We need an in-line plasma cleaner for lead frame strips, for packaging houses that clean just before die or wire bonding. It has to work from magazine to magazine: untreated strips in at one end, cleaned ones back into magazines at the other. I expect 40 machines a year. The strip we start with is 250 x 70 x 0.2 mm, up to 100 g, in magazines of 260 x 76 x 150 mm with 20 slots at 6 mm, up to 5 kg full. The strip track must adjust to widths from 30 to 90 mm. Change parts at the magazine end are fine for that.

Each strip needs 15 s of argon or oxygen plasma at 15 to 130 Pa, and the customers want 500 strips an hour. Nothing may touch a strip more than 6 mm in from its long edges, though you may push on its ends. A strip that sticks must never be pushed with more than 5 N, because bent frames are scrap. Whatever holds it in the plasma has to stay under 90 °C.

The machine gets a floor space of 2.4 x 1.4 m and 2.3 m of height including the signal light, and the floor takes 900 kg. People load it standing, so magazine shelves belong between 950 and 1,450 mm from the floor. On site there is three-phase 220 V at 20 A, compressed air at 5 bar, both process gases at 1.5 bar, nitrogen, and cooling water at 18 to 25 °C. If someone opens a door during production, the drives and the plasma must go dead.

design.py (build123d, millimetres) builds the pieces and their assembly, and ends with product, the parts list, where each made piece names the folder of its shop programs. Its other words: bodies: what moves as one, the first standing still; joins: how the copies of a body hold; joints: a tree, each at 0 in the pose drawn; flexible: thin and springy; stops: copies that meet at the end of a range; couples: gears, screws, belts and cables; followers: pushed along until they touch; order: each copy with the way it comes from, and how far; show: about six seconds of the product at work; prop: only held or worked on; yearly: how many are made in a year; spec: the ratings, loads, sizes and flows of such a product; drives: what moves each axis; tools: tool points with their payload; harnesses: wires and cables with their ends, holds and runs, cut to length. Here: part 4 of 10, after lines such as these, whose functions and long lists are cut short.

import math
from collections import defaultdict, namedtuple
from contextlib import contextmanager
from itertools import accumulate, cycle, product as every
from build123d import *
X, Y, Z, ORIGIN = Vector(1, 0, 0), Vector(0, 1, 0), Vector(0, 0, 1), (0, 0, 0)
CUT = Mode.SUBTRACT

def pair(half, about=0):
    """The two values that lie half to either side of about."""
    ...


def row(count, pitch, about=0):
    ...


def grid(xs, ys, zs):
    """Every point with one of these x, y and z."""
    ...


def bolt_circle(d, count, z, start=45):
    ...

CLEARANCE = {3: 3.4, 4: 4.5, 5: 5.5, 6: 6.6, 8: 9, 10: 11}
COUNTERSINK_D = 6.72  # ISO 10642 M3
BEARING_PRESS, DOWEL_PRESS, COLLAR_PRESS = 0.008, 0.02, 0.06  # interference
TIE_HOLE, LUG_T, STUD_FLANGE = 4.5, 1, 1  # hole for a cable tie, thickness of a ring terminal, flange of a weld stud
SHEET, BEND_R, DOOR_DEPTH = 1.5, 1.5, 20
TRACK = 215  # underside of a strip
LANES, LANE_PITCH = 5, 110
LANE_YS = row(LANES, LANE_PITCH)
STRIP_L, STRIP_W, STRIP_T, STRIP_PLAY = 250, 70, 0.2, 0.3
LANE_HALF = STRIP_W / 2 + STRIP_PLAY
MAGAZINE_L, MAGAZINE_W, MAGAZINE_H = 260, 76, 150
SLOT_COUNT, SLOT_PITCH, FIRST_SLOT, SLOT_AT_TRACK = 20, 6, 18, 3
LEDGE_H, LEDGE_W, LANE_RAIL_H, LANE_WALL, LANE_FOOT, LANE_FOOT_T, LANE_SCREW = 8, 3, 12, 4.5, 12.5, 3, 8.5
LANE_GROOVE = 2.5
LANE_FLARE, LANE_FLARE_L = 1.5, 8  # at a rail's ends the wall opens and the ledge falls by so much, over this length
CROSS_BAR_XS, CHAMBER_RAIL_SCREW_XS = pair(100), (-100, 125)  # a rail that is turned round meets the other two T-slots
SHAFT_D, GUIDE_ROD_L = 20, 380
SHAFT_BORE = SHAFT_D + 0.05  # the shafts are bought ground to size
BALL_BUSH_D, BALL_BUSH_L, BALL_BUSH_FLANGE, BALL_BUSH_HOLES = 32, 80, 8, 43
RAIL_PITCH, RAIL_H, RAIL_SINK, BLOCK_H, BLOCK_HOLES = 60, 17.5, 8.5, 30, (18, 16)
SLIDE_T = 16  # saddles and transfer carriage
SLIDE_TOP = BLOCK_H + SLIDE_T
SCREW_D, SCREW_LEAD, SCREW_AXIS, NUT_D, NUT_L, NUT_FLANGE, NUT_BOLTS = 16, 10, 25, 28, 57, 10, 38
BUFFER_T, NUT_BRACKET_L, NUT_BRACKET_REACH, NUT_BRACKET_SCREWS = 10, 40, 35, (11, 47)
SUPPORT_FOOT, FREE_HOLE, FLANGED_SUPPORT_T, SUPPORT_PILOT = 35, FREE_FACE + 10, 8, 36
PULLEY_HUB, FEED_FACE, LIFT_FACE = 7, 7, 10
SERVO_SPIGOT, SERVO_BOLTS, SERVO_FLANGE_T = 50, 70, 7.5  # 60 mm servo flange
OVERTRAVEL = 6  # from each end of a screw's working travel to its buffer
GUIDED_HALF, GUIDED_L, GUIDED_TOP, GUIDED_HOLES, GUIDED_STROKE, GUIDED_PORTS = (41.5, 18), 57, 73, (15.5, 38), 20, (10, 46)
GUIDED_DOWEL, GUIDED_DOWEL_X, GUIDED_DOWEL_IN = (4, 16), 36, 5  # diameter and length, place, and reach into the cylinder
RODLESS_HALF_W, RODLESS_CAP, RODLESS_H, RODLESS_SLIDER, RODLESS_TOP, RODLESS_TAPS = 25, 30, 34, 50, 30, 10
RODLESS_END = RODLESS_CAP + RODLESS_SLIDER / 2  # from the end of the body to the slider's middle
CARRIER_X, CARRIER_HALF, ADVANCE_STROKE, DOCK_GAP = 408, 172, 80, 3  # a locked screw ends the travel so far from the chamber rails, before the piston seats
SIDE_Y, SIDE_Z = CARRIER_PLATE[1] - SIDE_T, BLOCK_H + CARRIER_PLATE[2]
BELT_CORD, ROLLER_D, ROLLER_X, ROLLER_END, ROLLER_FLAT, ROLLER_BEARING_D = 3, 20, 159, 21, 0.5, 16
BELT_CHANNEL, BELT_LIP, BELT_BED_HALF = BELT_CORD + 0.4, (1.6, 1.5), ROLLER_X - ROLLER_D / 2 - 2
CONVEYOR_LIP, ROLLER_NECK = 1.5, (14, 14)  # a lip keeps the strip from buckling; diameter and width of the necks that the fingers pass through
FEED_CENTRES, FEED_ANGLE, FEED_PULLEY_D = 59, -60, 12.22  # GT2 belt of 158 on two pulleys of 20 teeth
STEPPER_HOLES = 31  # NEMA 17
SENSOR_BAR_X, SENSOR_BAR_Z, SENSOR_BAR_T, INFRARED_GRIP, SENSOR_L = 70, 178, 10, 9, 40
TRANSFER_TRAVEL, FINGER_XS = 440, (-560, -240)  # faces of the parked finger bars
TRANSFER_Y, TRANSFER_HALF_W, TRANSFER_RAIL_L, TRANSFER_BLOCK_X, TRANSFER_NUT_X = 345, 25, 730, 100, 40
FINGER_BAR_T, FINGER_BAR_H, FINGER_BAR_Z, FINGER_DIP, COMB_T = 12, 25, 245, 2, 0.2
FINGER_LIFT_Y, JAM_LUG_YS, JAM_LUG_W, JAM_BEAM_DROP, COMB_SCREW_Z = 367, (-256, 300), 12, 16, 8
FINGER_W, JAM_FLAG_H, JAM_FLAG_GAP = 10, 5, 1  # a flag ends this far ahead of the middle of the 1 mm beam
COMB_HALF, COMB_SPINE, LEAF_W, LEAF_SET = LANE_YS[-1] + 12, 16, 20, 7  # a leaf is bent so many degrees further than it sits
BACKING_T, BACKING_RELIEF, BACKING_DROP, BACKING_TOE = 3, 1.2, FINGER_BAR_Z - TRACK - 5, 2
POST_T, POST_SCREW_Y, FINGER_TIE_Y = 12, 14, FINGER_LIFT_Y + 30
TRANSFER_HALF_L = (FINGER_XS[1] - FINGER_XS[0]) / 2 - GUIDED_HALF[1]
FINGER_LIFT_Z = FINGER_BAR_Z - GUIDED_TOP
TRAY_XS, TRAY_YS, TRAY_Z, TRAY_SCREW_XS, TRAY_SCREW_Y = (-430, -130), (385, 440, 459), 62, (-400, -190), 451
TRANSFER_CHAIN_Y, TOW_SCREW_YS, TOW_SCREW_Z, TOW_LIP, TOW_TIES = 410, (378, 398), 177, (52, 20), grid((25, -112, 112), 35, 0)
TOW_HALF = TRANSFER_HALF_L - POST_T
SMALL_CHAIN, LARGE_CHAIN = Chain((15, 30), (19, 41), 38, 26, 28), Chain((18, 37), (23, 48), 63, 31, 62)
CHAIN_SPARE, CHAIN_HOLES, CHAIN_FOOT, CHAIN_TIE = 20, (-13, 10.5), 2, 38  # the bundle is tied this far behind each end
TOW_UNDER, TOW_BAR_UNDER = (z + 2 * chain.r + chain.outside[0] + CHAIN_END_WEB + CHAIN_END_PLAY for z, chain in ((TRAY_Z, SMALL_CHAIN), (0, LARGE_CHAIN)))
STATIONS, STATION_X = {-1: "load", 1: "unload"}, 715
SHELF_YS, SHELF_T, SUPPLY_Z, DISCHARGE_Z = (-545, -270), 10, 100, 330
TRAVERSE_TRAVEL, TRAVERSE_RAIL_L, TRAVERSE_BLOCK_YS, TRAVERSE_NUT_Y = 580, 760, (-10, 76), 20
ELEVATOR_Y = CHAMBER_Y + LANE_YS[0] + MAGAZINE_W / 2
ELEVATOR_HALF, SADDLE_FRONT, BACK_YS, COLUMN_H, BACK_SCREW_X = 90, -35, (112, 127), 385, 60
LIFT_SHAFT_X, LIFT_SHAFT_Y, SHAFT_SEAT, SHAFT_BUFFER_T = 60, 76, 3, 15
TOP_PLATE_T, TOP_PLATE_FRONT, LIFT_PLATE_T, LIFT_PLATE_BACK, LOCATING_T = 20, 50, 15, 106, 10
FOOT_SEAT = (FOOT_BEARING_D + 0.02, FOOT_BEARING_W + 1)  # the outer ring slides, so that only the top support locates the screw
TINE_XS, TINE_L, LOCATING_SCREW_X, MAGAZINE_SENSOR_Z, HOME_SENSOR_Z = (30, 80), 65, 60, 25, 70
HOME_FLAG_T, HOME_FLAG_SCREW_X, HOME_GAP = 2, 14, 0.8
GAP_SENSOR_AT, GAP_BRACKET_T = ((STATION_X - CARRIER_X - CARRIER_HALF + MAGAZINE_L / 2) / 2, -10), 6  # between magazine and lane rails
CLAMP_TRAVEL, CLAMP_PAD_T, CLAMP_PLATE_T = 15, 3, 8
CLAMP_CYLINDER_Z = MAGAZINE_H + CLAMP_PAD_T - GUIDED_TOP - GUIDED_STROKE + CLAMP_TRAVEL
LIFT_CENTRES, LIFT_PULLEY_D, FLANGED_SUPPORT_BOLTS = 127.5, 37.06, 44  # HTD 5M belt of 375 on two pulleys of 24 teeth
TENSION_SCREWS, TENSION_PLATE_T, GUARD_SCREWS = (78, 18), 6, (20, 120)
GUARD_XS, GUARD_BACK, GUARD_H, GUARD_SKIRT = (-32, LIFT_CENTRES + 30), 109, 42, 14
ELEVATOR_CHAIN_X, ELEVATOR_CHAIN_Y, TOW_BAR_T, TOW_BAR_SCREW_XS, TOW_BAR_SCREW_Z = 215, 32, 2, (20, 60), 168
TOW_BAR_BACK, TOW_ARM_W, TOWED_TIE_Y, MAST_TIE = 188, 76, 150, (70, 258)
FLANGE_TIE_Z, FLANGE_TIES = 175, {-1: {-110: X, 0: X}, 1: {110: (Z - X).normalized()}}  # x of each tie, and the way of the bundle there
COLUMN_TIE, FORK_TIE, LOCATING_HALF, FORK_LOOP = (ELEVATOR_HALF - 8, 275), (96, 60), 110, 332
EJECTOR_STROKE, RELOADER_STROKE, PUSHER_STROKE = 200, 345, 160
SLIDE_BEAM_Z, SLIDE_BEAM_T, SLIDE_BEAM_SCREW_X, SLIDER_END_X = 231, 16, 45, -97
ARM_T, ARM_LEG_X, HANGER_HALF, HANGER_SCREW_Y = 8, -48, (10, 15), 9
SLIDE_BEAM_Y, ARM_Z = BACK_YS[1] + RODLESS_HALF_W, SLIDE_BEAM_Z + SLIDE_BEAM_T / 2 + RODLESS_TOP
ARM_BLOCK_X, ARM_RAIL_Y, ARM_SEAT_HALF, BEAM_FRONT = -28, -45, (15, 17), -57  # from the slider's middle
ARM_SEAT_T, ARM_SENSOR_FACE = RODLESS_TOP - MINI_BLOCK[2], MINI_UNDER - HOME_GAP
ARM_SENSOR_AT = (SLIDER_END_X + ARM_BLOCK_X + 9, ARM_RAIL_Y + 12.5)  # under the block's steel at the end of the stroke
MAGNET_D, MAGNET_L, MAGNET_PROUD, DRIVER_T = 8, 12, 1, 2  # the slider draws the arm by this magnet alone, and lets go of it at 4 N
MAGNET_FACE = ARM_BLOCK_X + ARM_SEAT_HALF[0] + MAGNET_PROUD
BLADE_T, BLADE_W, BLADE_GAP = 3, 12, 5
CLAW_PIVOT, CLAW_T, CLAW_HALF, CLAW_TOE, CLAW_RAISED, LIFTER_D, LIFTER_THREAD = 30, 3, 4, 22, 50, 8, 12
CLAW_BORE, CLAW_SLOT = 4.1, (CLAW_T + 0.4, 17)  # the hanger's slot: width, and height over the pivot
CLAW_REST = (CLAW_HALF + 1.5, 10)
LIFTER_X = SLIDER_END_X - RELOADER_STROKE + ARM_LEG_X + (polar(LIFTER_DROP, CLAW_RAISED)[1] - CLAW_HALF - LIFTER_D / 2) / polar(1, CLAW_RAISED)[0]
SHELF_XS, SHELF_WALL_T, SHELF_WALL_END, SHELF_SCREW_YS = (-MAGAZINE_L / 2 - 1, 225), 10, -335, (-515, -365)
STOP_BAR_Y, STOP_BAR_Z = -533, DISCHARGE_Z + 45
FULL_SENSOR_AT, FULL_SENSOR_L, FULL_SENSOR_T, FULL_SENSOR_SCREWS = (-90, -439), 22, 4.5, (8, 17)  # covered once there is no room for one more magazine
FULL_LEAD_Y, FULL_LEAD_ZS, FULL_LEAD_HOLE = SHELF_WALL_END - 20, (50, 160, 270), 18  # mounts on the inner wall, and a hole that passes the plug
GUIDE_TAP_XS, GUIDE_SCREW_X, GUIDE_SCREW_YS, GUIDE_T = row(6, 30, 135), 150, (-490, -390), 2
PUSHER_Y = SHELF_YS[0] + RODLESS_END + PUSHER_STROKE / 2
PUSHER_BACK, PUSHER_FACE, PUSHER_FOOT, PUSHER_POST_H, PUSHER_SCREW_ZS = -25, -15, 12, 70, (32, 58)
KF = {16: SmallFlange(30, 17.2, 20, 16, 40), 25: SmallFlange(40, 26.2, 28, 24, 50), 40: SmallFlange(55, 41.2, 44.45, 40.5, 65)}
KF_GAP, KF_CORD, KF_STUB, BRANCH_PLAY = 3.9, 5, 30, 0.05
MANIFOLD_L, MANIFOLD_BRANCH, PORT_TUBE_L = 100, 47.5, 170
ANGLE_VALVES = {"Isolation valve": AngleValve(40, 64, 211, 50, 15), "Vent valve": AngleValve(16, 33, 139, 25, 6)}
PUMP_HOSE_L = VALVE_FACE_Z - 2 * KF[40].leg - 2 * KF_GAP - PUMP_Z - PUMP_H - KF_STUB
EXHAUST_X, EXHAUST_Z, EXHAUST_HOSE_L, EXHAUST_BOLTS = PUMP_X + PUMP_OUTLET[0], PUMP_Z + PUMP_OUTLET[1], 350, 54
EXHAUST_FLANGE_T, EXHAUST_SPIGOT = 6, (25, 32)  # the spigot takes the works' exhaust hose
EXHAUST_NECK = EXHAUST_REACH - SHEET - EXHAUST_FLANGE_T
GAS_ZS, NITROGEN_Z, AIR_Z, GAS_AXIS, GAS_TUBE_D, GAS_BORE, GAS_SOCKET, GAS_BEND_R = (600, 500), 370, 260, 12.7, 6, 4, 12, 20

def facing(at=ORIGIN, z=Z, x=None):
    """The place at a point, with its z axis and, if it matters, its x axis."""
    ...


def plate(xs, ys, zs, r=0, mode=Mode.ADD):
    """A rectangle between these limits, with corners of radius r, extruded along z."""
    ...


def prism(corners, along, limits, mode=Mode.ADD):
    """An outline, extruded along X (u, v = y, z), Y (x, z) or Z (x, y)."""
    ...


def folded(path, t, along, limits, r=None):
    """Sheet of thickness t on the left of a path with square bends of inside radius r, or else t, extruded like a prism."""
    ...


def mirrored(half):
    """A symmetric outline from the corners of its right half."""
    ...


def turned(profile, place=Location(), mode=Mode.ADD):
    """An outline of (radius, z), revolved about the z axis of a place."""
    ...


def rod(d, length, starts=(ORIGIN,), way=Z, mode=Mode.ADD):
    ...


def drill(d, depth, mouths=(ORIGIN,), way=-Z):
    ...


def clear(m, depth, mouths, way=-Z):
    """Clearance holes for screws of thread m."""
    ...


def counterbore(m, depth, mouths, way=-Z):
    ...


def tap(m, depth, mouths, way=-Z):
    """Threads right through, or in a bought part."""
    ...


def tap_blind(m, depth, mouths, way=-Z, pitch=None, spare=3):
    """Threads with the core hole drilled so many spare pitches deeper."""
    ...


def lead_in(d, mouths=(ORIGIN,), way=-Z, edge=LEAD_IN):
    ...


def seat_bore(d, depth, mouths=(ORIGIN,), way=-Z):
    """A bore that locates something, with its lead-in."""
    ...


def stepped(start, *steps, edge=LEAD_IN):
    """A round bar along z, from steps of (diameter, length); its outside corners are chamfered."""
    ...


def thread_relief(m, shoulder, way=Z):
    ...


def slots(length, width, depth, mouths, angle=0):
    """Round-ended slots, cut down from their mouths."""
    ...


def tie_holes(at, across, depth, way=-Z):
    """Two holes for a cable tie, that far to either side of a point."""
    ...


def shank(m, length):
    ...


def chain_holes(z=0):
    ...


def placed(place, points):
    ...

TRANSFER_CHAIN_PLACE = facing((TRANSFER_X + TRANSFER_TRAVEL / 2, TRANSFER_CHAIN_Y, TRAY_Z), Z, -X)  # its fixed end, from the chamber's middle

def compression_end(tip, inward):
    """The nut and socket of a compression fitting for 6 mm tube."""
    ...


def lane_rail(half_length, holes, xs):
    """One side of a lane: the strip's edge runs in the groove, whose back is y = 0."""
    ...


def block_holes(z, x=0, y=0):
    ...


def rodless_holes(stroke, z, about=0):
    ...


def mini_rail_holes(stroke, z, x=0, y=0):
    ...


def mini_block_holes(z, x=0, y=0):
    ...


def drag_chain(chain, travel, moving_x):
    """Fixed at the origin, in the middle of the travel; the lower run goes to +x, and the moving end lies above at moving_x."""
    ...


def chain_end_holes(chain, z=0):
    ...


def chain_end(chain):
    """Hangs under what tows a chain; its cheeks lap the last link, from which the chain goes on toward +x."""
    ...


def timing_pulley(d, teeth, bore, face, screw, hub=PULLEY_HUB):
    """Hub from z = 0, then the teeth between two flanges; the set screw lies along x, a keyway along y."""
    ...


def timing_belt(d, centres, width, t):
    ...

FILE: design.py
def make_sensor_bar():
    with BuildPart() as bar:
        plate(pair(8), pair(SIDE_Y), pair(SENSOR_BAR_T / 2))
        tap(8, SENSOR_BAR_T, grid(0, LANE_YS, SENSOR_BAR_T / 2))  # M8 x 1
        for end in (-1, 1):
            tap_blind(4, 12, [(0, end * SIDE_Y, 0)], Y * -end)
    return bar.part


def make_carrier_rail():
    return lane_rail(CARRIER_HALF, tap, CROSS_BAR_XS)


def make_conveyor_rail():
    """The belt runs in a channel beside the wall, whose face is y = 0; the wall goes on over the rollers, and its lip reaches over the strip's edge."""
    bed, groove_top, near, far = LEDGE_H - BELT_CORD, LEDGE_H + LANE_GROOVE, CONVEYOR_LIP, CONVEYOR_LIP + BELT_CHANNEL
    lip_y, lip_z, flare = far + BELT_LIP[0], bed + BELT_LIP[1], LANE_FLARE_L * (1 + CONVEYOR_LIP / LANE_FLARE)
    with BuildPart() as rail:
        prism([(-LANE_WALL, 0), (LANE_FOOT, 0), (LANE_FOOT, LANE_FOOT_T), (lip_y, LANE_FOOT_T), (lip_y, lip_z), (far, lip_z), (far, bed), (near, bed), (near, lip_z),
               (0, lip_z), (0, groove_top), (near, groove_top), (near, LANE_RAIL_H), (-LANE_WALL, LANE_RAIL_H)], X, pair(CARRIER_HALF))
        for end in (-1, 1):
            plate((end * BELT_BED_HALF, end * CARRIER_HALF), (-LANE_WALL, LANE_FOOT), (0, lip_z), mode=CUT)
            prism([(end * CARRIER_HALF, -LANE_FLARE), (end * (CARRIER_HALF - flare), near), (end * CARRIER_HALF, near)], Z, (0, LANE_RAIL_H), CUT)  # lead-in
        tap(3, LANE_FOOT_T, grid(CROSS_BAR_XS, LANE_SCREW, LANE_FOOT_T))
    return rail.part


def roller(driven):
    journal, shoulder, end = (8, 7), (10.5, 2), SIDE_Y + 6  # the shoulders bear on the inner rings only
    with BuildPart() as barrel:
        stepped(-end, journal, shoulder, (ROLLER_D, 2 * SIDE_Y - 6), shoulder, journal, *[(5, ROLLER_END)] * driven)
        for lane in LANE_YS:
            near, far = pair(ROLLER_NECK[1] / 2, lane)
            turned([(ROLLER_NECK[0] / 2, near), (ROLLER_D / 2, near), (ROLLER_D / 2, far), (ROLLER_NECK[0] / 2, far)], mode=CUT)
        if driven:  # a flat for the pulley's set screw
            plate(pair(2.5), (-2.5, ROLLER_FLAT - 2.5), (end + 4, end + ROLLER_END), mode=CUT)
    return barrel.part


def make_drive_roller():
    return roller(True)


def make_idle_roller():
    return roller(False)


def make_roller_bearing_outer():
    with BuildPart() as ring:
        turned([(5.33, -1), (9, -1), (9, 0), (8, 0), (8, 4), (5.33, 4), (5.33, 2.53), (6.33, 2.53), (6.33, 0.47), (5.33, 0.47)])
    return ring.part


def make_roller_bearing_inner():
    with BuildPart() as ring:
        turned([(4, -1), (5.3, -1), (5.3, 0.5), (6.3, 0.5), (6.3, 2.5), (5.3, 2.5), (5.3, 4), (4, 4)])
    return ring.part


def make_lane_belt():
    r = (ROLLER_D + BELT_CORD) / 2
    with BuildPart() as belt:
        with BuildLine(Plane.XZ):
            Line((0, r), (ROLLER_X, r))
            CenterArc((ROLLER_X, 0), r, 90, -180)
            Line((ROLLER_X, -r), (-ROLLER_X, -r))
            CenterArc((-ROLLER_X, 0), r, 270, -180)
            Line((-ROLLER_X, r), (0, r))
        with BuildSketch(Plane.YZ), Locations((0, r)):
            Circle(BELT_CORD / 2)
        sweep()
    return belt.part


def make_stepper_case():
    with BuildPart() as case:
        Box(42.3, 42.3, 48, align=(Align.CENTER, Align.CENTER, Align.MAX))
        chamfer(case.edges().filter_by(Axis.Z), 4.5)
        rod(22, 2)
        tap(3, 4.5, grid(pair(STEPPER_HOLES / 2), pair(STEPPER_HOLES / 2), 0))
        drill(5.06, 12, [(0, 0, 2)])
        drill(12.1, 20.1, [(0, 0, -9.95)])
    return case.part


def make_stepper_shaft():
    with BuildPart() as shaft:
        rod(5, 34, [(0, 0, -10)])
        rod(12, 20, [(0, 0, -30)])
        plate((2.5 - ROLLER_FLAT, 2.5), pair(2.5), (9, 24), mode=CUT)  # a flat for the pulley's set screw
    return shaft.part


def make_feed_pulley():
    return timing_pulley(FEED_PULLEY_D, 20, 5, face=FEED_FACE, screw=3)


def make_feed_belt():
    return timing_belt(FEED_PULLEY_D, FEED_CENTRES, 6, 0.7)


def make_strip():
    with BuildPart() as strip:
        with BuildSketch():
            Rectangle(STRIP_L, STRIP_W)
            with GridLocations(24, 19, 10, 3):
                Rectangle(14, 11, mode=CUT)
        extrude(amount=STRIP_T)
    return strip.part


# ======================================== Transfer ========================================


def make_transfer_carriage():
    x, y = NUT_BRACKET_SCREWS
    with BuildPart() as carriage:
        plate(pair(TRANSFER_HALF_L), pair(TRANSFER_HALF_W), (0, SLIDE_T))
        counterbore(5, SLIDE_T, block_holes(SLIDE_T, -TRANSFER_BLOCK_X) + block_holes(SLIDE_T, TRANSFER_BLOCK_X))
        counterbore(5, SLIDE_T, grid(pair(TRANSFER_HALF_L - POST_T / 2), pair(POST_SCREW_Y), 0), Z)
        tap(6, SLIDE_T, grid(pair(x, TRANSFER_NUT_X), TRANSFER_HALF_W + NUT_BRACKET_REACH - y, SLIDE_T))
    return carriage.part


def make_finger_post():
    lift_y, lift_z, face = FINGER_LIFT_Y - TRANSFER_Y, FINGER_LIFT_Z - SLIDE_TOP, -POST_T / 2
    back, top = lift_y + GUIDED_HALF[0], lift_z + GUIDED_L
    with BuildPart() as post:
        prism([(-20, 0), (20, 0), (20, lift_z, 10), (back, lift_z), (back, top), (-20, top)], X, pair(POST_T / 2))
        tap_blind(5, 14, grid(0, pair(POST_SCREW_Y), 0), Z)
        tap(5, POST_T, grid(face, pair(GUIDED_HOLES[0], lift_y), lift_z + GUIDED_HOLES[1]), X)
        drill(GUIDED_DOWEL[0] - DOWEL_PRESS, POST_T, grid(face, pair(GUIDED_DOWEL_X, lift_y), lift_z + GUIDED_HOLES[1]), X)
        tap(4, POST_T, grid(face, [y - TRANSFER_Y for y in TOW_SCREW_YS], TOW_SCREW_Z - SLIDE_TOP), X)
    return post.part


def make_finger_bar():
    (near, far), lug, back = JAM_LUG_YS, -JAM_BEAM_DROP - 4, FINGER_LIFT_Y + 40
    with BuildPart() as bar:
        prism([(near - JAM_LUG_W, lug), (near, lug), (near, 0, 4), (far, 0, 4), (far, lug), (far + JAM_LUG_W, lug), (far + JAM_LUG_W, 0, 4), (back, 0),
               (back, FINGER_BAR_H), (near - JAM_LUG_W, FINGER_BAR_H)], X, pair(FINGER_BAR_T / 2))
        counterbore(5, FINGER_BAR_H, grid(0, pair(GUIDED_HOLES[0], FINGER_LIFT_Y), FINGER_BAR_H))
        tap(3, FINGER_BAR_T, grid(FINGER_BAR_T / 2, LANE_YS, COMB_SCREW_Z), -X)
        tap(4, JAM_LUG_W, grid(0, (near - JAM_LUG_W, far), -JAM_BEAM_DROP), Y)
        drill(TIE_HOLE, FINGER_BAR_T, [(FINGER_BAR_T / 2, FINGER_TIE_Y, FINGER_BAR_H - 6)], -X)
    return bar.part


def make_finger_comb():
    """One leaf for each lane. It lies on the backing until 1.2 N push on its tip, and at 2 N its flag cuts the light beam."""
    reach, shoulder = FINGER_BAR_Z - TRACK + FINGER_DIP, JAM_BEAM_DROP + JAM_FLAG_H
    with BuildPart() as comb:
        with BuildSketch(Plane.YZ):
            Rectangle(2 * COMB_HALF, COMB_SPINE, align=(Align.CENTER, Align.MIN))
            with GridLocations(LANE_PITCH, 0, LANES, 1):
                Polygon(*mirrored([(FINGER_W / 2, -reach), (FINGER_W / 2, -BACKING_DROP), (LEAF_W / 2, -shoulder), (LEAF_W / 2, 0)]), align=None)
        extrude(amount=COMB_T)
        for lane in LANE_YS:
            edge = lane + LEAF_W / 2 + 2
            folded([(COMB_T, lane), (COMB_T, edge), (JAM_FLAG_GAP - FINGER_BAR_T / 2, edge)], COMB_T, Z, pair(JAM_FLAG_H / 2, -JAM_BEAM_DROP), r=1)
        clear(3, COMB_T, grid(0, LANE_YS, COMB_SCREW_Z), X)
    return comb.part


def make_comb_backing():
    """Clamps the comb. The leaves press on the toes of its prongs, which make them solid stops for the strips that the belts bring."""
    half = FINGER_W / 2
    prongs = [corner for lane in LANE_YS for corner in ((lane - half, 0, 4), (lane - half, -BACKING_DROP), (lane + half, -BACKING_DROP), (lane + half, 0, 4))]
    with BuildPart() as backing:
        prism([(-COMB_HALF, 0), *prongs, (COMB_HALF, 0), (COMB_HALF, COMB_SPINE), (-COMB_HALF, COMB_SPINE)], X, (0, BACKING_T))
        plate((0, BACKING_RELIEF), pair(COMB_HALF), (BACKING_TOE - BACKING_DROP, 0), mode=CUT)  # room for the leaves to bow
        clear(3, BACKING_T, grid(0, LANE_YS, COMB_SCREW_Z), X)
        lead_in(CLEARANCE[3], grid(BACKING_T, LANE_YS, COMB_SCREW_Z), -X, (COUNTERSINK_D - CLEARANCE[3]) / 2)
    return backing.part

def make_chain_tray():
    front, web, foot = TRAY_YS
    with BuildPart() as tray:
        folded([(front, TRAY_Z - SHEET), (web, TRAY_Z - SHEET), (web, 0), (foot, 0)], SHEET, X, TRAY_XS)
        clear(4, SHEET, grid(TRAY_SCREW_XS, TRAY_SCREW_Y, SHEET))
        tap(3, SHEET, placed(TRANSFER_CHAIN_PLACE, chain_holes()))
        tie_holes(*placed(TRANSFER_CHAIN_PLACE, [(-CHAIN_TIE, 0, 0)]), Y * 10, SHEET)
    return tray.part


def make_tow_bracket():
    """Bridges the finger posts; the chain ends under its middle, and the bundle parts behind its lip."""
    (lip_y, lip_h), screw_z, corner = TOW_LIP, TOW_SCREW_Z - TOW_UNDER, BEND_R + SHEET
    with BuildPart() as bracket:
        folded([(-TOW_HALF, screw_z + 8), (-TOW_HALF, 0), (TOW_HALF, 0), (TOW_HALF, screw_z + 8)], SHEET, Y, (TOW_SCREW_YS[0] - 8 - TRANSFER_CHAIN_Y, lip_y - corner))
        folded([(0, 0), (lip_y - SHEET, 0), (lip_y - SHEET, -lip_h)], SHEET, X, pair(TOW_HALF - 2 * corner))
        tie_holes((CHAIN_TIE, 0, SHEET), Y * 10, SHEET)
        for at in TOW_TIES:
            tie_holes(at, Y * 7, SHEET, Z)
        for out in (-X, X):
            clear(4, SHEET, grid(out.X * TOW_HALF, [y - TRANSFER_CHAIN_Y for y in TOW_SCREW_YS], screw_z), -out)
        clear(4, SHEET, placed(Rot(0, 0, 180), chain_end_holes(SMALL_CHAIN, SHEET)))
    return bracket.part


def make_transfer_chain():
    return drag_chain(SMALL_CHAIN, TRANSFER_TRAVEL, TRANSFER_TRAVEL / 2)


def make_transfer_chain_end():
    return chain_end(SMALL_CHAIN)


# ======================================== Magazine elevators ========================================


def lift_shafts(z):
    return grid(pair(LIFT_SHAFT_X), LIFT_SHAFT_Y, z)


def back_screws(z):
    return grid(pair(BACK_SCREW_X), sum(BACK_YS) / 2, z)


def saddle_block_holes(z):
    return [hole for y in TRAVERSE_BLOCK_YS for hole in grid(pair(BLOCK_HOLES[1]), pair(BLOCK_HOLES[0], y), z)]


def make_saddle():
    y, x = NUT_BRACKET_SCREWS
    with BuildPart() as saddle:
        plate(pair(ELEVATOR_HALF), (SADDLE_FRONT, BACK_YS[1]), (0, SLIDE_T))
        counterbore(5, SLIDE_T, saddle_block_holes(SLIDE_T))
        seat_bore(*FOOT_SEAT, [(0, LIFT_SHAFT_Y, SLIDE_T)])
        drill(22, SLIDE_T, [(0, LIFT_SHAFT_Y, SLIDE_T)])
        seat_bore(SHAFT_BORE, SHAFT_SEAT, lift_shafts(SLIDE_T))
        clear(8, SLIDE_T, lift_shafts(SLIDE_T))
        clear(6, SLIDE_T, back_screws(SLIDE_T))
        tap(6, SLIDE_T, grid(pair(ELEVATOR_HALF + NUT_BRACKET_REACH - x), pair(y, TRAVERSE_NUT_Y), SLIDE_T))  # nut bracket, either hand
    return saddle.part


def make_gap_bracket():
    """On the saddle's inner side; its sensor looks up for a strip that lies across the magazine's mouth."""
    (y, x), (eye_x, eye_y) = NUT_BRACKET_SCREWS, GAP_SENSOR_AT
    screw_x, back = ELEVATOR_HALF + NUT_BRACKET_REACH - x, TRAVERSE_NUT_Y + y + 10
    with BuildPart() as bracket:
        prism([(screw_x - 10, eye_y - 10, 3), (eye_x + 10, eye_y - 10, 3), (eye_x + 10, eye_y + 10, 3), (ELEVATOR_HALF, back, 3), (screw_x - 10, back, 3)], Z, pair(GAP_BRACKET_T / 2))
        clear(6, GAP_BRACKET_T, grid(screw_x, pair(y, TRAVERSE_NUT_Y), GAP_BRACKET_T / 2))
        tap(8, GAP_BRACKET_T, [(eye_x, eye_y, GAP_BRACKET_T / 2)])  # M8 x 1
    return bracket.part


def make_lift_shaft():
    length = COLUMN_H + 2 * SHAFT_SEAT
    with BuildPart() as shaft:
        rod(SHAFT_D, length)
        chamfer(shaft.edges().filter_by(GeomType.CIRCLE), 1)
        tap_blind(8, 20, [ORIGIN], Z)
        tap_blind(8, 20, [(0, 0, length)])
    return shaft.part


def make_column_plate():
    t = BACK_YS[1] - BACK_YS[0]
    with BuildPart() as column:
        plate(pair(ELEVATOR_HALF), (0, t), (0, COLUMN_H))
        prism(mirrored([(45, 225, 12), (45, 345, 12)]), Y, (0, t), CUT)  # to grease the nut through
        tap_blind(6, 16, grid(pair(BACK_SCREW_X), t / 2, 0), Z)
        tap_blind(6, 16, grid(pair(BACK_SCREW_X), t / 2, COLUMN_H))
        counterbore(6, t, grid(pair(SLIDE_BEAM_SCREW_X), 0, SLIDE_BEAM_Z - SLIDE_TOP), Y)
        tap(4, t, grid([side * x for side in STATIONS for x in TOW_BAR_SCREW_XS], 0, TOW_BAR_SCREW_Z - SLIDE_TOP), Y)
        tap(8, t, [(0, 0, HOME_SENSOR_Z - SLIDE_TOP)], Y)  # M8 x 1
        drill(TIE_HOLE, t, [(COLUMN_TIE[0], 0, COLUMN_TIE[1] - SLIDE_TOP)], Y)
    return column.part


def make_top_plate():
    t, centre = TOP_PLATE_T, Pos(0, LIFT_SHAFT_Y, TOP_PLATE_T)
    with BuildPart() as top:
        plate(pair(ELEVATOR_HALF), (TOP_PLATE_FRONT, BACK_YS[1]), (0, t))
        seat_bore(SUPPORT_PILOT, t, [centre.position])  # pilot of the FK12 support
        tap(4, t, placed(centre, bolt_circle(FLANGED_SUPPORT_BOLTS, 4, 0)) + grid(pair(GUARD_SCREWS[0]), GUARD_SCREWS[1], t))
        seat_bore(SHAFT_BORE, SHAFT_SEAT, lift_shafts(0), Z)
        counterbore(8, t, lift_shafts(t))
        counterbore(6, t, back_screws(t))
        tap(6, t, grid(TENSION_SCREWS[0], pair(TENSION_SCREWS[1], LIFT_SHAFT_Y), t))
    return top.part


def make_tension_plate():
    slot_x = TENSION_SCREWS[0] - LIFT_CENTRES
    with BuildPart() as mount:
        plate((slot_x - 30, 32), pair(32), (0, TENSION_PLATE_T), 4)
        drill(SERVO_SPIGOT + 0.4, TENSION_PLATE_T, way=Z)
        tap(5, TENSION_PLATE_T, bolt_circle(SERVO_BOLTS, 4, 0), Z)
        slots(14, CLEARANCE[6], TENSION_PLATE_T, grid(slot_x, pair(TENSION_SCREWS[1]), TENSION_PLATE_T))
    return mount.part


def make_screw_pulley():
    return timing_pulley(LIFT_PULLEY_D, 24, 10, face=LIFT_FACE, screw=4)


def make_motor_pulley():
    return timing_pulley(LIFT_PULLEY_D, 24, 14, face=LIFT_FACE, screw=4)


def make_lift_belt():
    return timing_belt(LIFT_PULLEY_D, LIFT_CENTRES, 9, 1.5)


def make_belt_guard():
    """A hood over belt and pulleys, with a foot on the top plate."""
    (left, right), corner = GUARD_XS, BEND_R + SHEET
    with BuildPart() as guard:
        folded([(TOP_PLATE_FRONT, GUARD_SKIRT), (TOP_PLATE_FRONT, GUARD_H), (GUARD_BACK, GUARD_H), (GUARD_BACK, 0), (BACK_YS[1], 0)], SHEET, X, (left + BEND_R, right - BEND_R))
        folded([(left, corner), (left, GUARD_H), (right, GUARD_H), (right, TENSION_PLATE_T + corner)], SHEET, Y, (TOP_PLATE_FRONT + BEND_R, GUARD_BACK - BEND_R))
        clear(4, SHEET, grid(pair(GUARD_SCREWS[0]), GUARD_SCREWS[1], SHEET))
    return guard.part


def home_flag_screws(y):
    return grid(pair(HOME_FLAG_SCREW_X), y, -LIFT_PLATE_T / 2)


def make_home_flag():
    """Steel for the home sensor to see, on the back edge of the lift plate."""
    with BuildPart() as flag:
        plate(pair(HOME_FLAG_SCREW_X + 6), (0, HOME_FLAG_T), (-LIFT_PLATE_T, 0))
        clear(3, HOME_FLAG_T, home_flag_screws(0), Y)
    return flag.part


def make_lift_plate():
    (inner, outer), centre = TINE_XS, Pos(0, LIFT_SHAFT_Y, 0)
    with BuildPart() as fork:
        prism(mirrored([(inner, 0, 4), (inner, -TINE_L, 4), (outer, -TINE_L, 4), (outer, 40, 10), (ELEVATOR_HALF, 55), (ELEVATOR_HALF, LIFT_PLATE_BACK)]), Z, (-LIFT_PLATE_T, 0))
        drill(SHAFT_D + 2, LIFT_PLATE_T, [*lift_shafts(0), centre.position])
        tap(5, LIFT_PLATE_T, placed(centre, bolt_circle(NUT_BOLTS, 4, 0)) + grid(pair(LIFT_SHAFT_X), pair(BALL_BUSH_HOLES / 2, LIFT_SHAFT_Y), 0))
        counterbore(5, LIFT_PLATE_T, grid(pair(LOCATING_SCREW_X), LOCATING_T / 2, -LIFT_PLATE_T), Z)
        tap_blind(3, 8, home_flag_screws(LIFT_PLATE_BACK), -Y)
    return fork.part


def make_locating_plate():
    with BuildPart() as locator:
        plate(pair(LOCATING_HALF), (0, LOCATING_T), (0, MAGAZINE_H - 15))
        tie_holes((FORK_TIE[0], 0, FORK_TIE[1]), X * 7, LOCATING_T, Y)
        drill(20, 2, [(FORK_TIE[0], 0, FORK_TIE[1])], Y)  # keeps the tie off the magazine
        tap_blind(5, 14, grid(pair(LOCATING_SCREW_X), LOCATING_T / 2, 0), Z)
        tap(5, LOCATING_T, grid(pair(GUIDED_HOLES[0]), 0, CLAMP_CYLINDER_Z + GUIDED_HOLES[1]), Y)
        tap(8, LOCATING_T, [(0, 0, MAGAZINE_SENSOR_Z)], Y)  # M8 x 1
    return locator.part


def make_clamp_plate():
    y = LOCATING_T + GUIDED_HALF[1]
    with BuildPart() as clamp:
        prism(mirrored([(TINE_XS[1], -60, 4), (TINE_XS[1], 0), (40, y + 15)]), Z, (0, CLAMP_PLATE_T))
        clear(5, CLAMP_PLATE_T, grid(pair(GUIDED_HOLES[0]), y, CLAMP_PLATE_T))
    return clamp.part


def make_clamp_pad():
    with BuildPart() as pad:
        plate(pair(75), pair(20), (0, CLAMP_PAD_T), 3)
    return pad.part


def make_magazine():
    with BuildPart() as magazine:
        with BuildSketch(Plane.YZ):
            with Locations((0, MAGAZINE_H / 2)):
                Rectangle(MAGAZINE_W, MAGAZINE_H)
                Rectangle(2 * (LANE_HALF - LEDGE_W), MAGAZINE_H - 8, mode=CUT)
            with Locations(*[(0, FIRST_SLOT + k * SLOT_PITCH) for k in range(SLOT_COUNT)]):
                Rectangle(2 * LANE_HALF, SLOT_PITCH / 2, align=(Align.CENTER, Align.MIN), mode=CUT)
        extrude(amount=MAGAZINE_L / 2, both=True)
        for end in (-1, 1):  # the slots flare at their mouths
            side = [(end * (MAGAZINE_L / 2 - k * LANE_FLARE_L), LANE_HALF + y) for k, y in enumerate((LANE_FLARE, 0, -LEDGE_W))]
            prism([*side, *[(x, -y) for x, y in side[::-1]]], Z, (4, MAGAZINE_H - 4), CUT)
    return magazine.part


def make_elevator_chain():
    return drag_chain(LARGE_CHAIN, TRAVERSE_TRAVEL, SHELF_YS[1] + TRAVERSE_TRAVEL / 2 - ELEVATOR_Y)


def make_elevator_chain_end():
    return chain_end(LARGE_CHAIN)


def tow_place(side):
    return facing((side * ELEVATOR_CHAIN_X, ELEVATOR_CHAIN_Y, TOW_BAR_UNDER), Z, -Y)


def tow_bar(side):
    """A channel on the column's back, with an arm that tows the chain and a mast that leads the bundle up to the motor."""
    t, front, back, z, chain_x = TOW_BAR_T, BACK_YS[1], TOW_BAR_BACK, TOW_BAR_UNDER, side * ELEVATOR_CHAIN_X
    arm, mast, screws = pair(TOW_ARM_W / 2, chain_x), pair(18, MAST_TIE[0]), [side * x for x in TOW_BAR_SCREW_XS]
    with BuildPart() as bar:
        folded([(front + 2 * t, z), (back, z), (back, FLANGE_TIE_Z + 19)], t, X, (min(0, *arm), max(*arm, *mast)))
        folded([(front, TOW_BAR_SCREW_Z + 10), (front, z), (front + 4 * t, z)], t, X, (0, sum(screws)))
        plate(arm, (ELEVATOR_CHAIN_Y, front + 4 * t), (z, z + t))
        plate(mast, (back - t, back), (FLANGE_TIE_Z, MAST_TIE[1] + 8))
        clear(4, t, grid(screws, front, TOW_BAR_SCREW_Z), Y)
        drill(10, t, grid(screws, back, TOW_BAR_SCREW_Z), -Y)  # for the key
        clear(4, t, placed(tow_place(side), chain_end_holes(LARGE_CHAIN, t)))
        tie_holes((chain_x, TOWED_TIE_Y, z), X * 12, t, Z)
        tie_holes((MAST_TIE[0], back, MAST_TIE[1]), X * 12, t, -Y)
        for x, way in FLANGE_TIES[side].items():
            tie_holes((x, back, FLANGE_TIE_Z), Y.cross(way) * 12, t, -Y)
    return bar.part


def make_load_tow_bar():
    return tow_bar(-1)


def make_unload_tow_bar():
    return tow_bar(1)


def slide_beam(stroke):
    """Carries a rodless cylinder, and the arm's rail in front of it, on the back of an elevator's column."""
    middle, top, half = SLIDER_END_X - stroke / 2, SLIDE_BEAM_T / 2, RODLESS_HALF_W
    tip, step, root = middle - stroke / 2 - RODLESS_END, SLIDER_END_X - 1, SLIDE_BEAM_SCREW_X + 15
    prism([(tip, BEAM_FRONT), (step, BEAM_FRONT), (step, -half, 6.5), (root, -half), (root, half), (tip, half)], Z, pair(top))
    tap(5, SLIDE_BEAM_T, rodless_holes(stroke, top, middle))
    tap_blind(3, 8, mini_rail_holes(stroke, top, middle + ARM_BLOCK_X, ARM_RAIL_Y))
    tap(8, SLIDE_BEAM_T, [(*ARM_SENSOR_AT, top)])  # M8 x 1
    tap_blind(6, 14, grid(pair(SLIDE_BEAM_SCREW_X), -half, 0), Y)


def make_ejector_beam():
    with BuildPart() as beam:
        slide_beam(EJECTOR_STROKE)
    return beam.part


def make_reloader_beam():
    with BuildPart() as beam:
        slide_beam(RELOADER_STROKE)
        tap_blind(6, 14, [(LIFTER_X, BEAM_FRONT, 0)], Y)
    return beam.part


def make_arm_driver():
    """On the slider. Its tab draws the arm forward by the magnet, and pushes it home."""
    near, far = pair(MAGNET_D, ARM_RAIL_Y)
    root = MAGNET_FACE + 2 * DRIVER_T + 1
    with BuildPart() as driver:
        prism([(-18, 10, 2), (-18, -10, 2), (root, -10, 3), (root, near), (root + 10, near), (root + 10, -10, 3), (18, -10, 2), (18, 10, 2)], Z, (0, DRIVER_T))
        folded([(root + 1, DRIVER_T), (MAGNET_FACE, DRIVER_T), (MAGNET_FACE, 1.5 - ARM_SEAT_T)], DRIVER_T, Y, (near, far))
        clear(4, DRIVER_T, grid(pair(RODLESS_TAPS), 0, DRIVER_T))
    return driver.part


def make_arm_seat():
    with BuildPart() as seat:
        plate(*map(pair, ARM_SEAT_HALF), (0, ARM_SEAT_T))
        clear(3, ARM_SEAT_T, mini_block_holes(ARM_SEAT_T))
        drill(MAGNET_D + 0.1, MAGNET_L - MAGNET_PROUD, [(ARM_SEAT_HALF[0], 0, ARM_SEAT_T / 2)], -X)
    return seat.part


def make_overload_magnet():
    return dowel(MAGNET_D, MAGNET_L)


def make_slide_arm():
    lane, (left, right) = -SLIDE_BEAM_Y - MAGAZINE_W / 2, pair(HANGER_HALF[0], ARM_LEG_X)
    nose, (front, back) = ARM_BLOCK_X + ARM_SEAT_HALF[0], pair(ARM_SEAT_HALF[1], ARM_RAIL_Y)
    with BuildPart() as arm:
        prism([(left, back), (nose, back), (nose, front), (right, -110, 10), (right, lane - 20), (left, lane - 20)], Z, (0, ARM_T))
        clear(3, ARM_T, mini_block_holes(ARM_T, ARM_BLOCK_X, ARM_RAIL_Y))
        slots(50, CLEARANCE[4], ARM_T, [(ARM_LEG_X, lane + 11, ARM_T)], 90)  # set to the middle of the strip
    return arm.part


def make_blade_hanger():
    height = ARM_Z - TRACK - BLADE_T / 2
    with BuildPart() as hanger:
        plate(pair(HANGER_HALF[0]), pair(HANGER_HALF[1]), (-height, 0))
        tap_blind(4, 10, grid(0, pair(HANGER_SCREW_Y), 0))
        tap_blind(4, 10, grid(0, pair(HANGER_SCREW_Y), -height), Z)
    return hanger.part


def make_ejector_blade():
    (x, y), tip = HANGER_HALF, EJECTOR_STROKE - SLIDER_END_X - ARM_LEG_X - MAGAZINE_L / 2 - BLADE_GAP
    with BuildPart() as blade:
        prism([(-x, -y), (x, -y), (x + 20, -BLADE_W / 2), (tip, -BLADE_W / 2, 1), (tip, BLADE_W / 2, 1), (x + 20, BLADE_W / 2), (x, y), (-x, y)], Z, pair(BLADE_T / 2))
        clear(4, BLADE_T, grid(0, pair(HANGER_SCREW_Y), BLADE_T / 2))
    return blade.part


def make_claw_hanger():
    (x, y), top = HANGER_HALF, ARM_Z - TRACK - CLAW_PIVOT
    with BuildPart() as hanger:
        plate(pair(x), pair(y), (-7, top))
        plate(pair(x), pair(CLAW_SLOT[0] / 2), (-7, CLAW_SLOT[1]), mode=CUT)
        drill(4 - DOWEL_PRESS, 2 * y, [(0, -y, 0)], Y)
        drill(3 - DOWEL_PRESS, 2 * y, [(CLAW_REST[0], -y, CLAW_REST[1])], Y)
        tap_blind(4, 9, grid(0, pair(HANGER_SCREW_Y), top))
    return hanger.part


def make_claw():
    """Hangs from the origin; its nose is the weight that swings the tail against the rest pin."""
    sole, half = -CLAW_PIVOT - FINGER_DIP, CLAW_HALF
    with BuildPart() as claw:
        prism([(-half, 14), (-half, sole), (CLAW_TOE, sole), (CLAW_TOE, sole + 4.5), (12, sole + 4.5, 2), (12, -3), (half, -3, 2), (half, 14)], Y, pair(CLAW_T / 2))
        drill(CLAW_BORE, CLAW_T, [(0, -CLAW_T / 2, 0)], Y)
    return claw.part


def dowel(d, length):
    with BuildPart() as pin:
        rod(d, length)
        chamfer(pin.edges().filter_by(GeomType.CIRCLE), 0.3)
    return pin.part


def make_cylinder_dowel():
    return dowel(*GUIDED_DOWEL)


def make_claw_pivot():
    return dowel(4, 2 * HANGER_HALF[1])


def make_claw_rest_pin():
    return dowel(3, 2 * HANGER_HALF[1])


def make_claw_lifter():
    with BuildPart() as lifter:
        stepped(-LIFTER_THREAD, (6, LIFTER_THREAD), (LIFTER_D, SLIDE_BEAM_Y + BEAM_FRONT + MAGAZINE_W / 2 + 10))
        thread_relief(6, 0, -Z)
    return lifter.part


# ======================================== Magazine shelves ========================================


def make_shelf_wall():
    xs, (front, back) = pair(SHELF_WALL_T / 2), (SHELF_YS[0], SHELF_WALL_END)
    with BuildPart() as wall:
        prism([(front, 0), (back, 0), (back, DISCHARGE_Z + 20), (front + 30, STOP_BAR_Z + 12), (front, STOP_BAR_Z + 12)], X, xs)
        prism([(y, z, 15) for y, z in ((front + 35, 150), (back - 35, 150), (back - 35, 285), (front + 35, 285))], X, xs, CUT)
        clear(5, SHELF_WALL_T, grid(xs[0], SHELF_SCREW_YS, (SUPPLY_Z - SHELF_T / 2, DISCHARGE_Z - SHELF_T / 2)) + [(xs[0], STOP_BAR_Y, STOP_BAR_Z)], X)
        tap_blind(6, 14, grid(0, SHELF_SCREW_YS, 0), Z)
        drill(FULL_LEAD_HOLE, SHELF_WALL_T, [(xs[0], FULL_SENSOR_AT[1], DISCHARGE_Z - SHELF_T - FULL_LEAD_HOLE / 2 + 1)], X)  # for the lead of the full sensor
    return wall.part


def shelf_plate():
    """Alike on both faces, so that it is turned over for the other hand."""
    zs, (front, back), (inner, outer) = pair(SHELF_T / 2), SHELF_YS, (TINE_XS[0] - 5, TINE_XS[1] + 3)
    plate(SHELF_XS, (front, back - OVERTRAVEL - 1), zs)
    for side in (-1, 1):  # the fork rises through these
        plate((side * inner, side * outer), (back - OVERTRAVEL - TINE_L - 3, back + 10), zs, 6, CUT)
    tap(5, SHELF_T, grid(GUIDE_TAP_XS, GUIDE_SCREW_YS, zs[1]))
    tap_blind(5, 12, grid(SHELF_XS[0], SHELF_SCREW_YS, 0), X)
    tap_blind(5, 12, grid(SHELF_XS[1], SHELF_SCREW_YS, 0), -X)


def make_supply_shelf():
    with BuildPart() as shelf:
        shelf_plate()
        plate(pair(9), pair(PUSHER_STROKE / 2 + 29, PUSHER_Y), pair(SHELF_T / 2), 5, CUT)
        plate(pair(30, ELEVATOR_CHAIN_X), (SHELF_WALL_END, 0), pair(SHELF_T / 2), 8, CUT)  # room for the chain's bend
        tap(5, SHELF_T, placed(facing((0, PUSHER_Y, 0), Z, Y), rodless_holes(PUSHER_STROKE, SHELF_T / 2)))
    return shelf.part


def make_discharge_shelf():
    x, y = FULL_SENSOR_AT
    with BuildPart() as shelf:
        shelf_plate()
        drill(9, SHELF_T, [(x, y, SHELF_T / 2)])  # the full sensor looks up through this
        tap(3, SHELF_T, grid([x - reach for reach in FULL_SENSOR_SCREWS], y, SHELF_T / 2))
    return shelf.part


def make_stop_bar():
    length = SHELF_XS[1] - SHELF_XS[0]
    with BuildPart() as bar:
        stepped(0, (12, length))
        tap_blind(5, 12, [ORIGIN], Z)
        tap_blind(5, 12, [(0, 0, length)])
    return bar.part


def make_magazine_guide():
    with BuildPart() as guide:
        folded([(0, 16), (0, 0), (48, 0)], GUIDE_T, Y, pair(100))
        slots(33, CLEARANCE[5], GUIDE_T, grid(28, pair((GUIDE_SCREW_YS[1] - GUIDE_SCREW_YS[0]) / 2), GUIDE_T))
    return guide.part


def make_thumb_screw():
    with BuildPart() as screw:
        turned([(0, 0), (5, 0), (5, 7.5), (10, 7.5), (10, 11.5), (0, 11.5)])
        shank(5, 10)
    return screw.part


def make_pusher_post():
    with BuildPart() as post:
        prism([(PUSHER_BACK, 0), (18, 0), (18, PUSHER_FOOT), (PUSHER_FACE, PUSHER_FOOT), (PUSHER_FACE, PUSHER_POST_H), (PUSHER_BACK, PUSHER_POST_H)], Y, pair(7))
        counterbore(4, PUSHER_FOOT, grid(pair(RODLESS_TAPS), 0, PUSHER_FOOT))
        clear(4, 10, grid(PUSHER_BACK, 0, PUSHER_SCREW_ZS), X)
    return post.part


def make_pusher_plate():
    with BuildPart() as pusher:
        prism(mirrored([(90, 20, 4), (90, PUSHER_POST_H, 4)]), X, (0, 4))
        tap(4, 4, grid(0, 0, PUSHER_SCREW_ZS), X)
    return pusher.part


# ======================================== Vacuum line ========================================


def small_flange(size, length, face=Location()):
    """A flange with its face on the place, and its tube running back from there along +z."""
    kf = KF[size]
    rim, tube, bore = kf.outside / 2, kf.tube / 2, kf.bore / 2
    turned([(kf.recess / 2, 0), (rim, 0), (rim, 3), (tube, 3 + (rim - tube) * math.tan(math.radians(15))), (tube, length), (bore, length), (bore, 2.5), (kf.recess / 2, 2.5)], face)


def weld_flange(size):
    with BuildPart() as flange:
        small_flange(size, KF_STUB)
    return flange.part


def centring_ring(size):
    lip, bore, web = KF[size].recess / 2 - 0.1, KF[size].bore / 2 - 0.25, KF_GAP / 2
    with BuildPart() as ring:
        turned([(bore, -4), (lip, -4), (lip, -web), (lip + 2, -web), (lip + 2, web), (lip, web), (lip, 4), (bore, 4)])
        Torus(lip + 3, KF_CORD / 2)
    return ring.part


def clamp_jaw(size, side):
    """The half of a hinged clamp at +y (1), or the one at -y (-1) with the swing bolt and its wing nut."""
    rim, bore = KF[size].outside / 2, KF[size].tube / 2 + 1.25
    flank = [(r, KF_GAP / 2 + 3 + (rim - r) * math.tan(math.radians(15))) for r in (bore, rim + 1)]
    with BuildPart() as jaw:
        Cylinder(rim + 7.5, 16)
        plate((rim, rim + 21), pair(9), pair(8))  # lug
        plate(pair(rim + 21), (side * 0.5, side * 2 * rim), pair(8), mode=Mode.INTERSECT)
        rod(12, 8, [(-rim - 10, 0, 0)], Z * side)  # hinge knuckle
        drill(12, 8, [(-rim - 10, 0, 0)], Z * -side)
        rod(6, 32, [(rim + 15, 12, 0)], -Y, Mode.ADD if side < 0 else CUT)
        if side < 0:
            rod(11, 8, [(rim + 15, -9, 0)], -Y)
            plate(pair(1.5, rim + 15), (-23, -13), pair(12))
        turned([(0, 8), (bore, 8), *flank, *[(r, -z) for r, z in flank[::-1]], (bore, -8), (0, -8)], mode=CUT)
    return jaw.part


def bellows_hose(size, length):
    kf = KF[size]
    root, folds = kf.tube / 2, row(int((length - 50) // 9), 9, length / 2)
    with BuildPart() as hose:
        small_flange(size, 22)
        small_flange(size, 22, facing((0, 0, length), -Z))
        crests = [point for z in folds for point in ((root, z - 4.5), (root + 3, z))]
        turned([(kf.bore / 2, 22), (root, 22), *crests, (root, folds[-1] + 4.5), (root, length - 22), (kf.bore / 2, length - 22)])
    return hose.part


def valve_inside(name):
    """Heights of the seat and of the stem's end, and the stem's diameter."""
    valve = ANGLE_VALVES[name]
    return 0.6 * KF[valve.size].leg, 2 * KF[valve.size].leg, valve.piston / 5


def angle_valve(name):
    size, body, height, _, lift = ANGLE_VALVES[name]
    kf, (seat, stem_end, stem_d) = KF[size], valve_inside(name)
    with BuildPart() as valve:
        rod(body, 1.2 * kf.leg, [(0, 0, 0.5 * kf.leg)])
        plate(pair(body / 2), pair(body / 2), (1.7 * kf.leg, height), body / 8)  # air actuator with its closing spring
        small_flange(size, kf.leg)
        small_flange(size, kf.leg - 2, facing((kf.leg, 0, kf.leg), -X))
        drill(kf.bore, kf.leg, way=Z)
        drill(kf.bore, kf.leg, [(0, 0, kf.leg)], X)
        drill(body - 8, 0.9 * kf.leg, [(0, 0, seat)], Z)
        drill(stem_d + 0.05, stem_end + lift, way=Z)
    return valve.part


def poppet(name):
    """Drawn on its seat."""
    seat, stem_end, stem_d = valve_inside(name)
    rim = KF[ANGLE_VALVES[name].size].tube / 2
    with BuildPart() as disc:
        turned([(0, seat), (rim, seat), (rim, seat + 4), (stem_d / 2, seat + 7), (stem_d / 2, stem_end), (0, stem_end)])
    return disc.part


def make_isolation_poppet():
    return poppet("Isolation valve")


def make_vent_poppet():
    return poppet("Vent valve")


def make_large_weld_flange():
    return weld_flange(40)


def make_small_weld_flange():
    return weld_flange(16)


def make_large_centring_ring():
    return centring_ring(40)


def make_exhaust_centring_ring():
    return centring_ring(25)


def make_small_centring_ring():
    return centring_ring(16)


def make_large_clamp_jaw():
    return clamp_jaw(40, 1)


def make_large_clamp_nut_jaw():
    return clamp_jaw(40, -1)


def make_exhaust_clamp_jaw():
    return clamp_jaw(25, 1)


def make_exhaust_clamp_nut_jaw():
    return clamp_jaw(25, -1)


def make_small_clamp_jaw():
    return clamp_jaw(16, 1)


def make_small_clamp_nut_jaw():
    return clamp_jaw(16, -1)


MANIFOLD_PORTS = {"Capacitance gauge": -Y, "Vacuum switch": -X, "Vent valve": Y, "Relief valve": X}


def make_manifold_tube():
    with BuildPart() as tube:
        Cylinder(KF[40].tube / 2, MANIFOLD_L - 2 * KF_STUB)
        Hole(KF[40].bore / 2)
        for way in MANIFOLD_PORTS.values():
            drill(KF[16].tube + BRANCH_PLAY, KF[40].tube, way=way)
    return tube.part


def make_isolation_valve():
    return angle_valve("Isolation valve")


def make_vent_valve():
    leg = KF[16].leg
    with BuildPart() as valve:
        add(angle_valve("Vent valve"))
        rod(KF[16].outside, 4, [(leg, 0, leg)], X)
        compression_end((leg + 4 + GAS_SOCKET, 0, leg), -X)
        drill(4, 4, [(leg, 0, leg)], X)
    return valve.part


def make_pump_elbow():
    kf = KF[40]
    r = kf.leg - 20
    with BuildPart() as elbow:
        with BuildSketch(Plane.XY.offset(20)):
            Circle(kf.tube / 2)
            Circle(kf.bore / 2, mode=CUT)
        revolve(axis=Axis((r, 0, 20), Y), revolution_arc=90)
        small_flange(40, 20)
        small_flange(40, 20, facing((kf.leg, 0, kf.leg), -X))
    return elbow.part


def make_pump_hose():
    return bellows_hose(40, PUMP_HOSE_L)


def make_exhaust_hose():
    return bellows_hose(25, EXHAUST_HOSE_L)


def make_capacitance_gauge():
    with BuildPart() as gauge:
        small_flange(16, KF_STUB)
        rod(55, 78, [(0, 0, KF_STUB)])
        plate(pair(13), pair(5), (108, 115), 2)  # socket
    return gauge.part


def make_vacuum_switch():
    with BuildPart() as switch:
        small_flange(16, KF_STUB)
        rod(34, 40, [(0, 0, KF_STUB)])
        rod(12, 10, [(0, 0, 70)])  # M12 socket
    return switch.part


def make_relief_valve():
    """Lets the vent nitrogen off before it can lift the lid."""
    with BuildPart() as valve:
        small_flange(16, KF_STUB)
        rod(30, 26, [(0, 0, KF_STUB)])
        drill(5, 6, bolt_circle(19, 6, KF_STUB + 26))  # outlets
    return valve.part


def make_exhaust_port():
    """Its flange lies behind the panel, which comes off over the spigot."""
    tip = EXHAUST_FLANGE_T + EXHAUST_SPIGOT[1]
    with BuildPart() as port:
        small_flange(25, EXHAUST_NECK, Pos(0, 0, -EXHAUST_NECK))
        rod(KF[25].tube, EXHAUST_NECK - 8, way=-Z)
        stepped(0, (EXHAUST_BOLTS + 11, EXHAUST_FLANGE_T), EXHAUST_SPIGOT)
        drill(21, tip + EXHAUST_NECK, [(0, 0, tip)])
        tap(4, EXHAUST_FLANGE_T, bolt_circle(EXHAUST_BOLTS, 3, EXHAUST_FLANGE_T, 90))
    return port.part
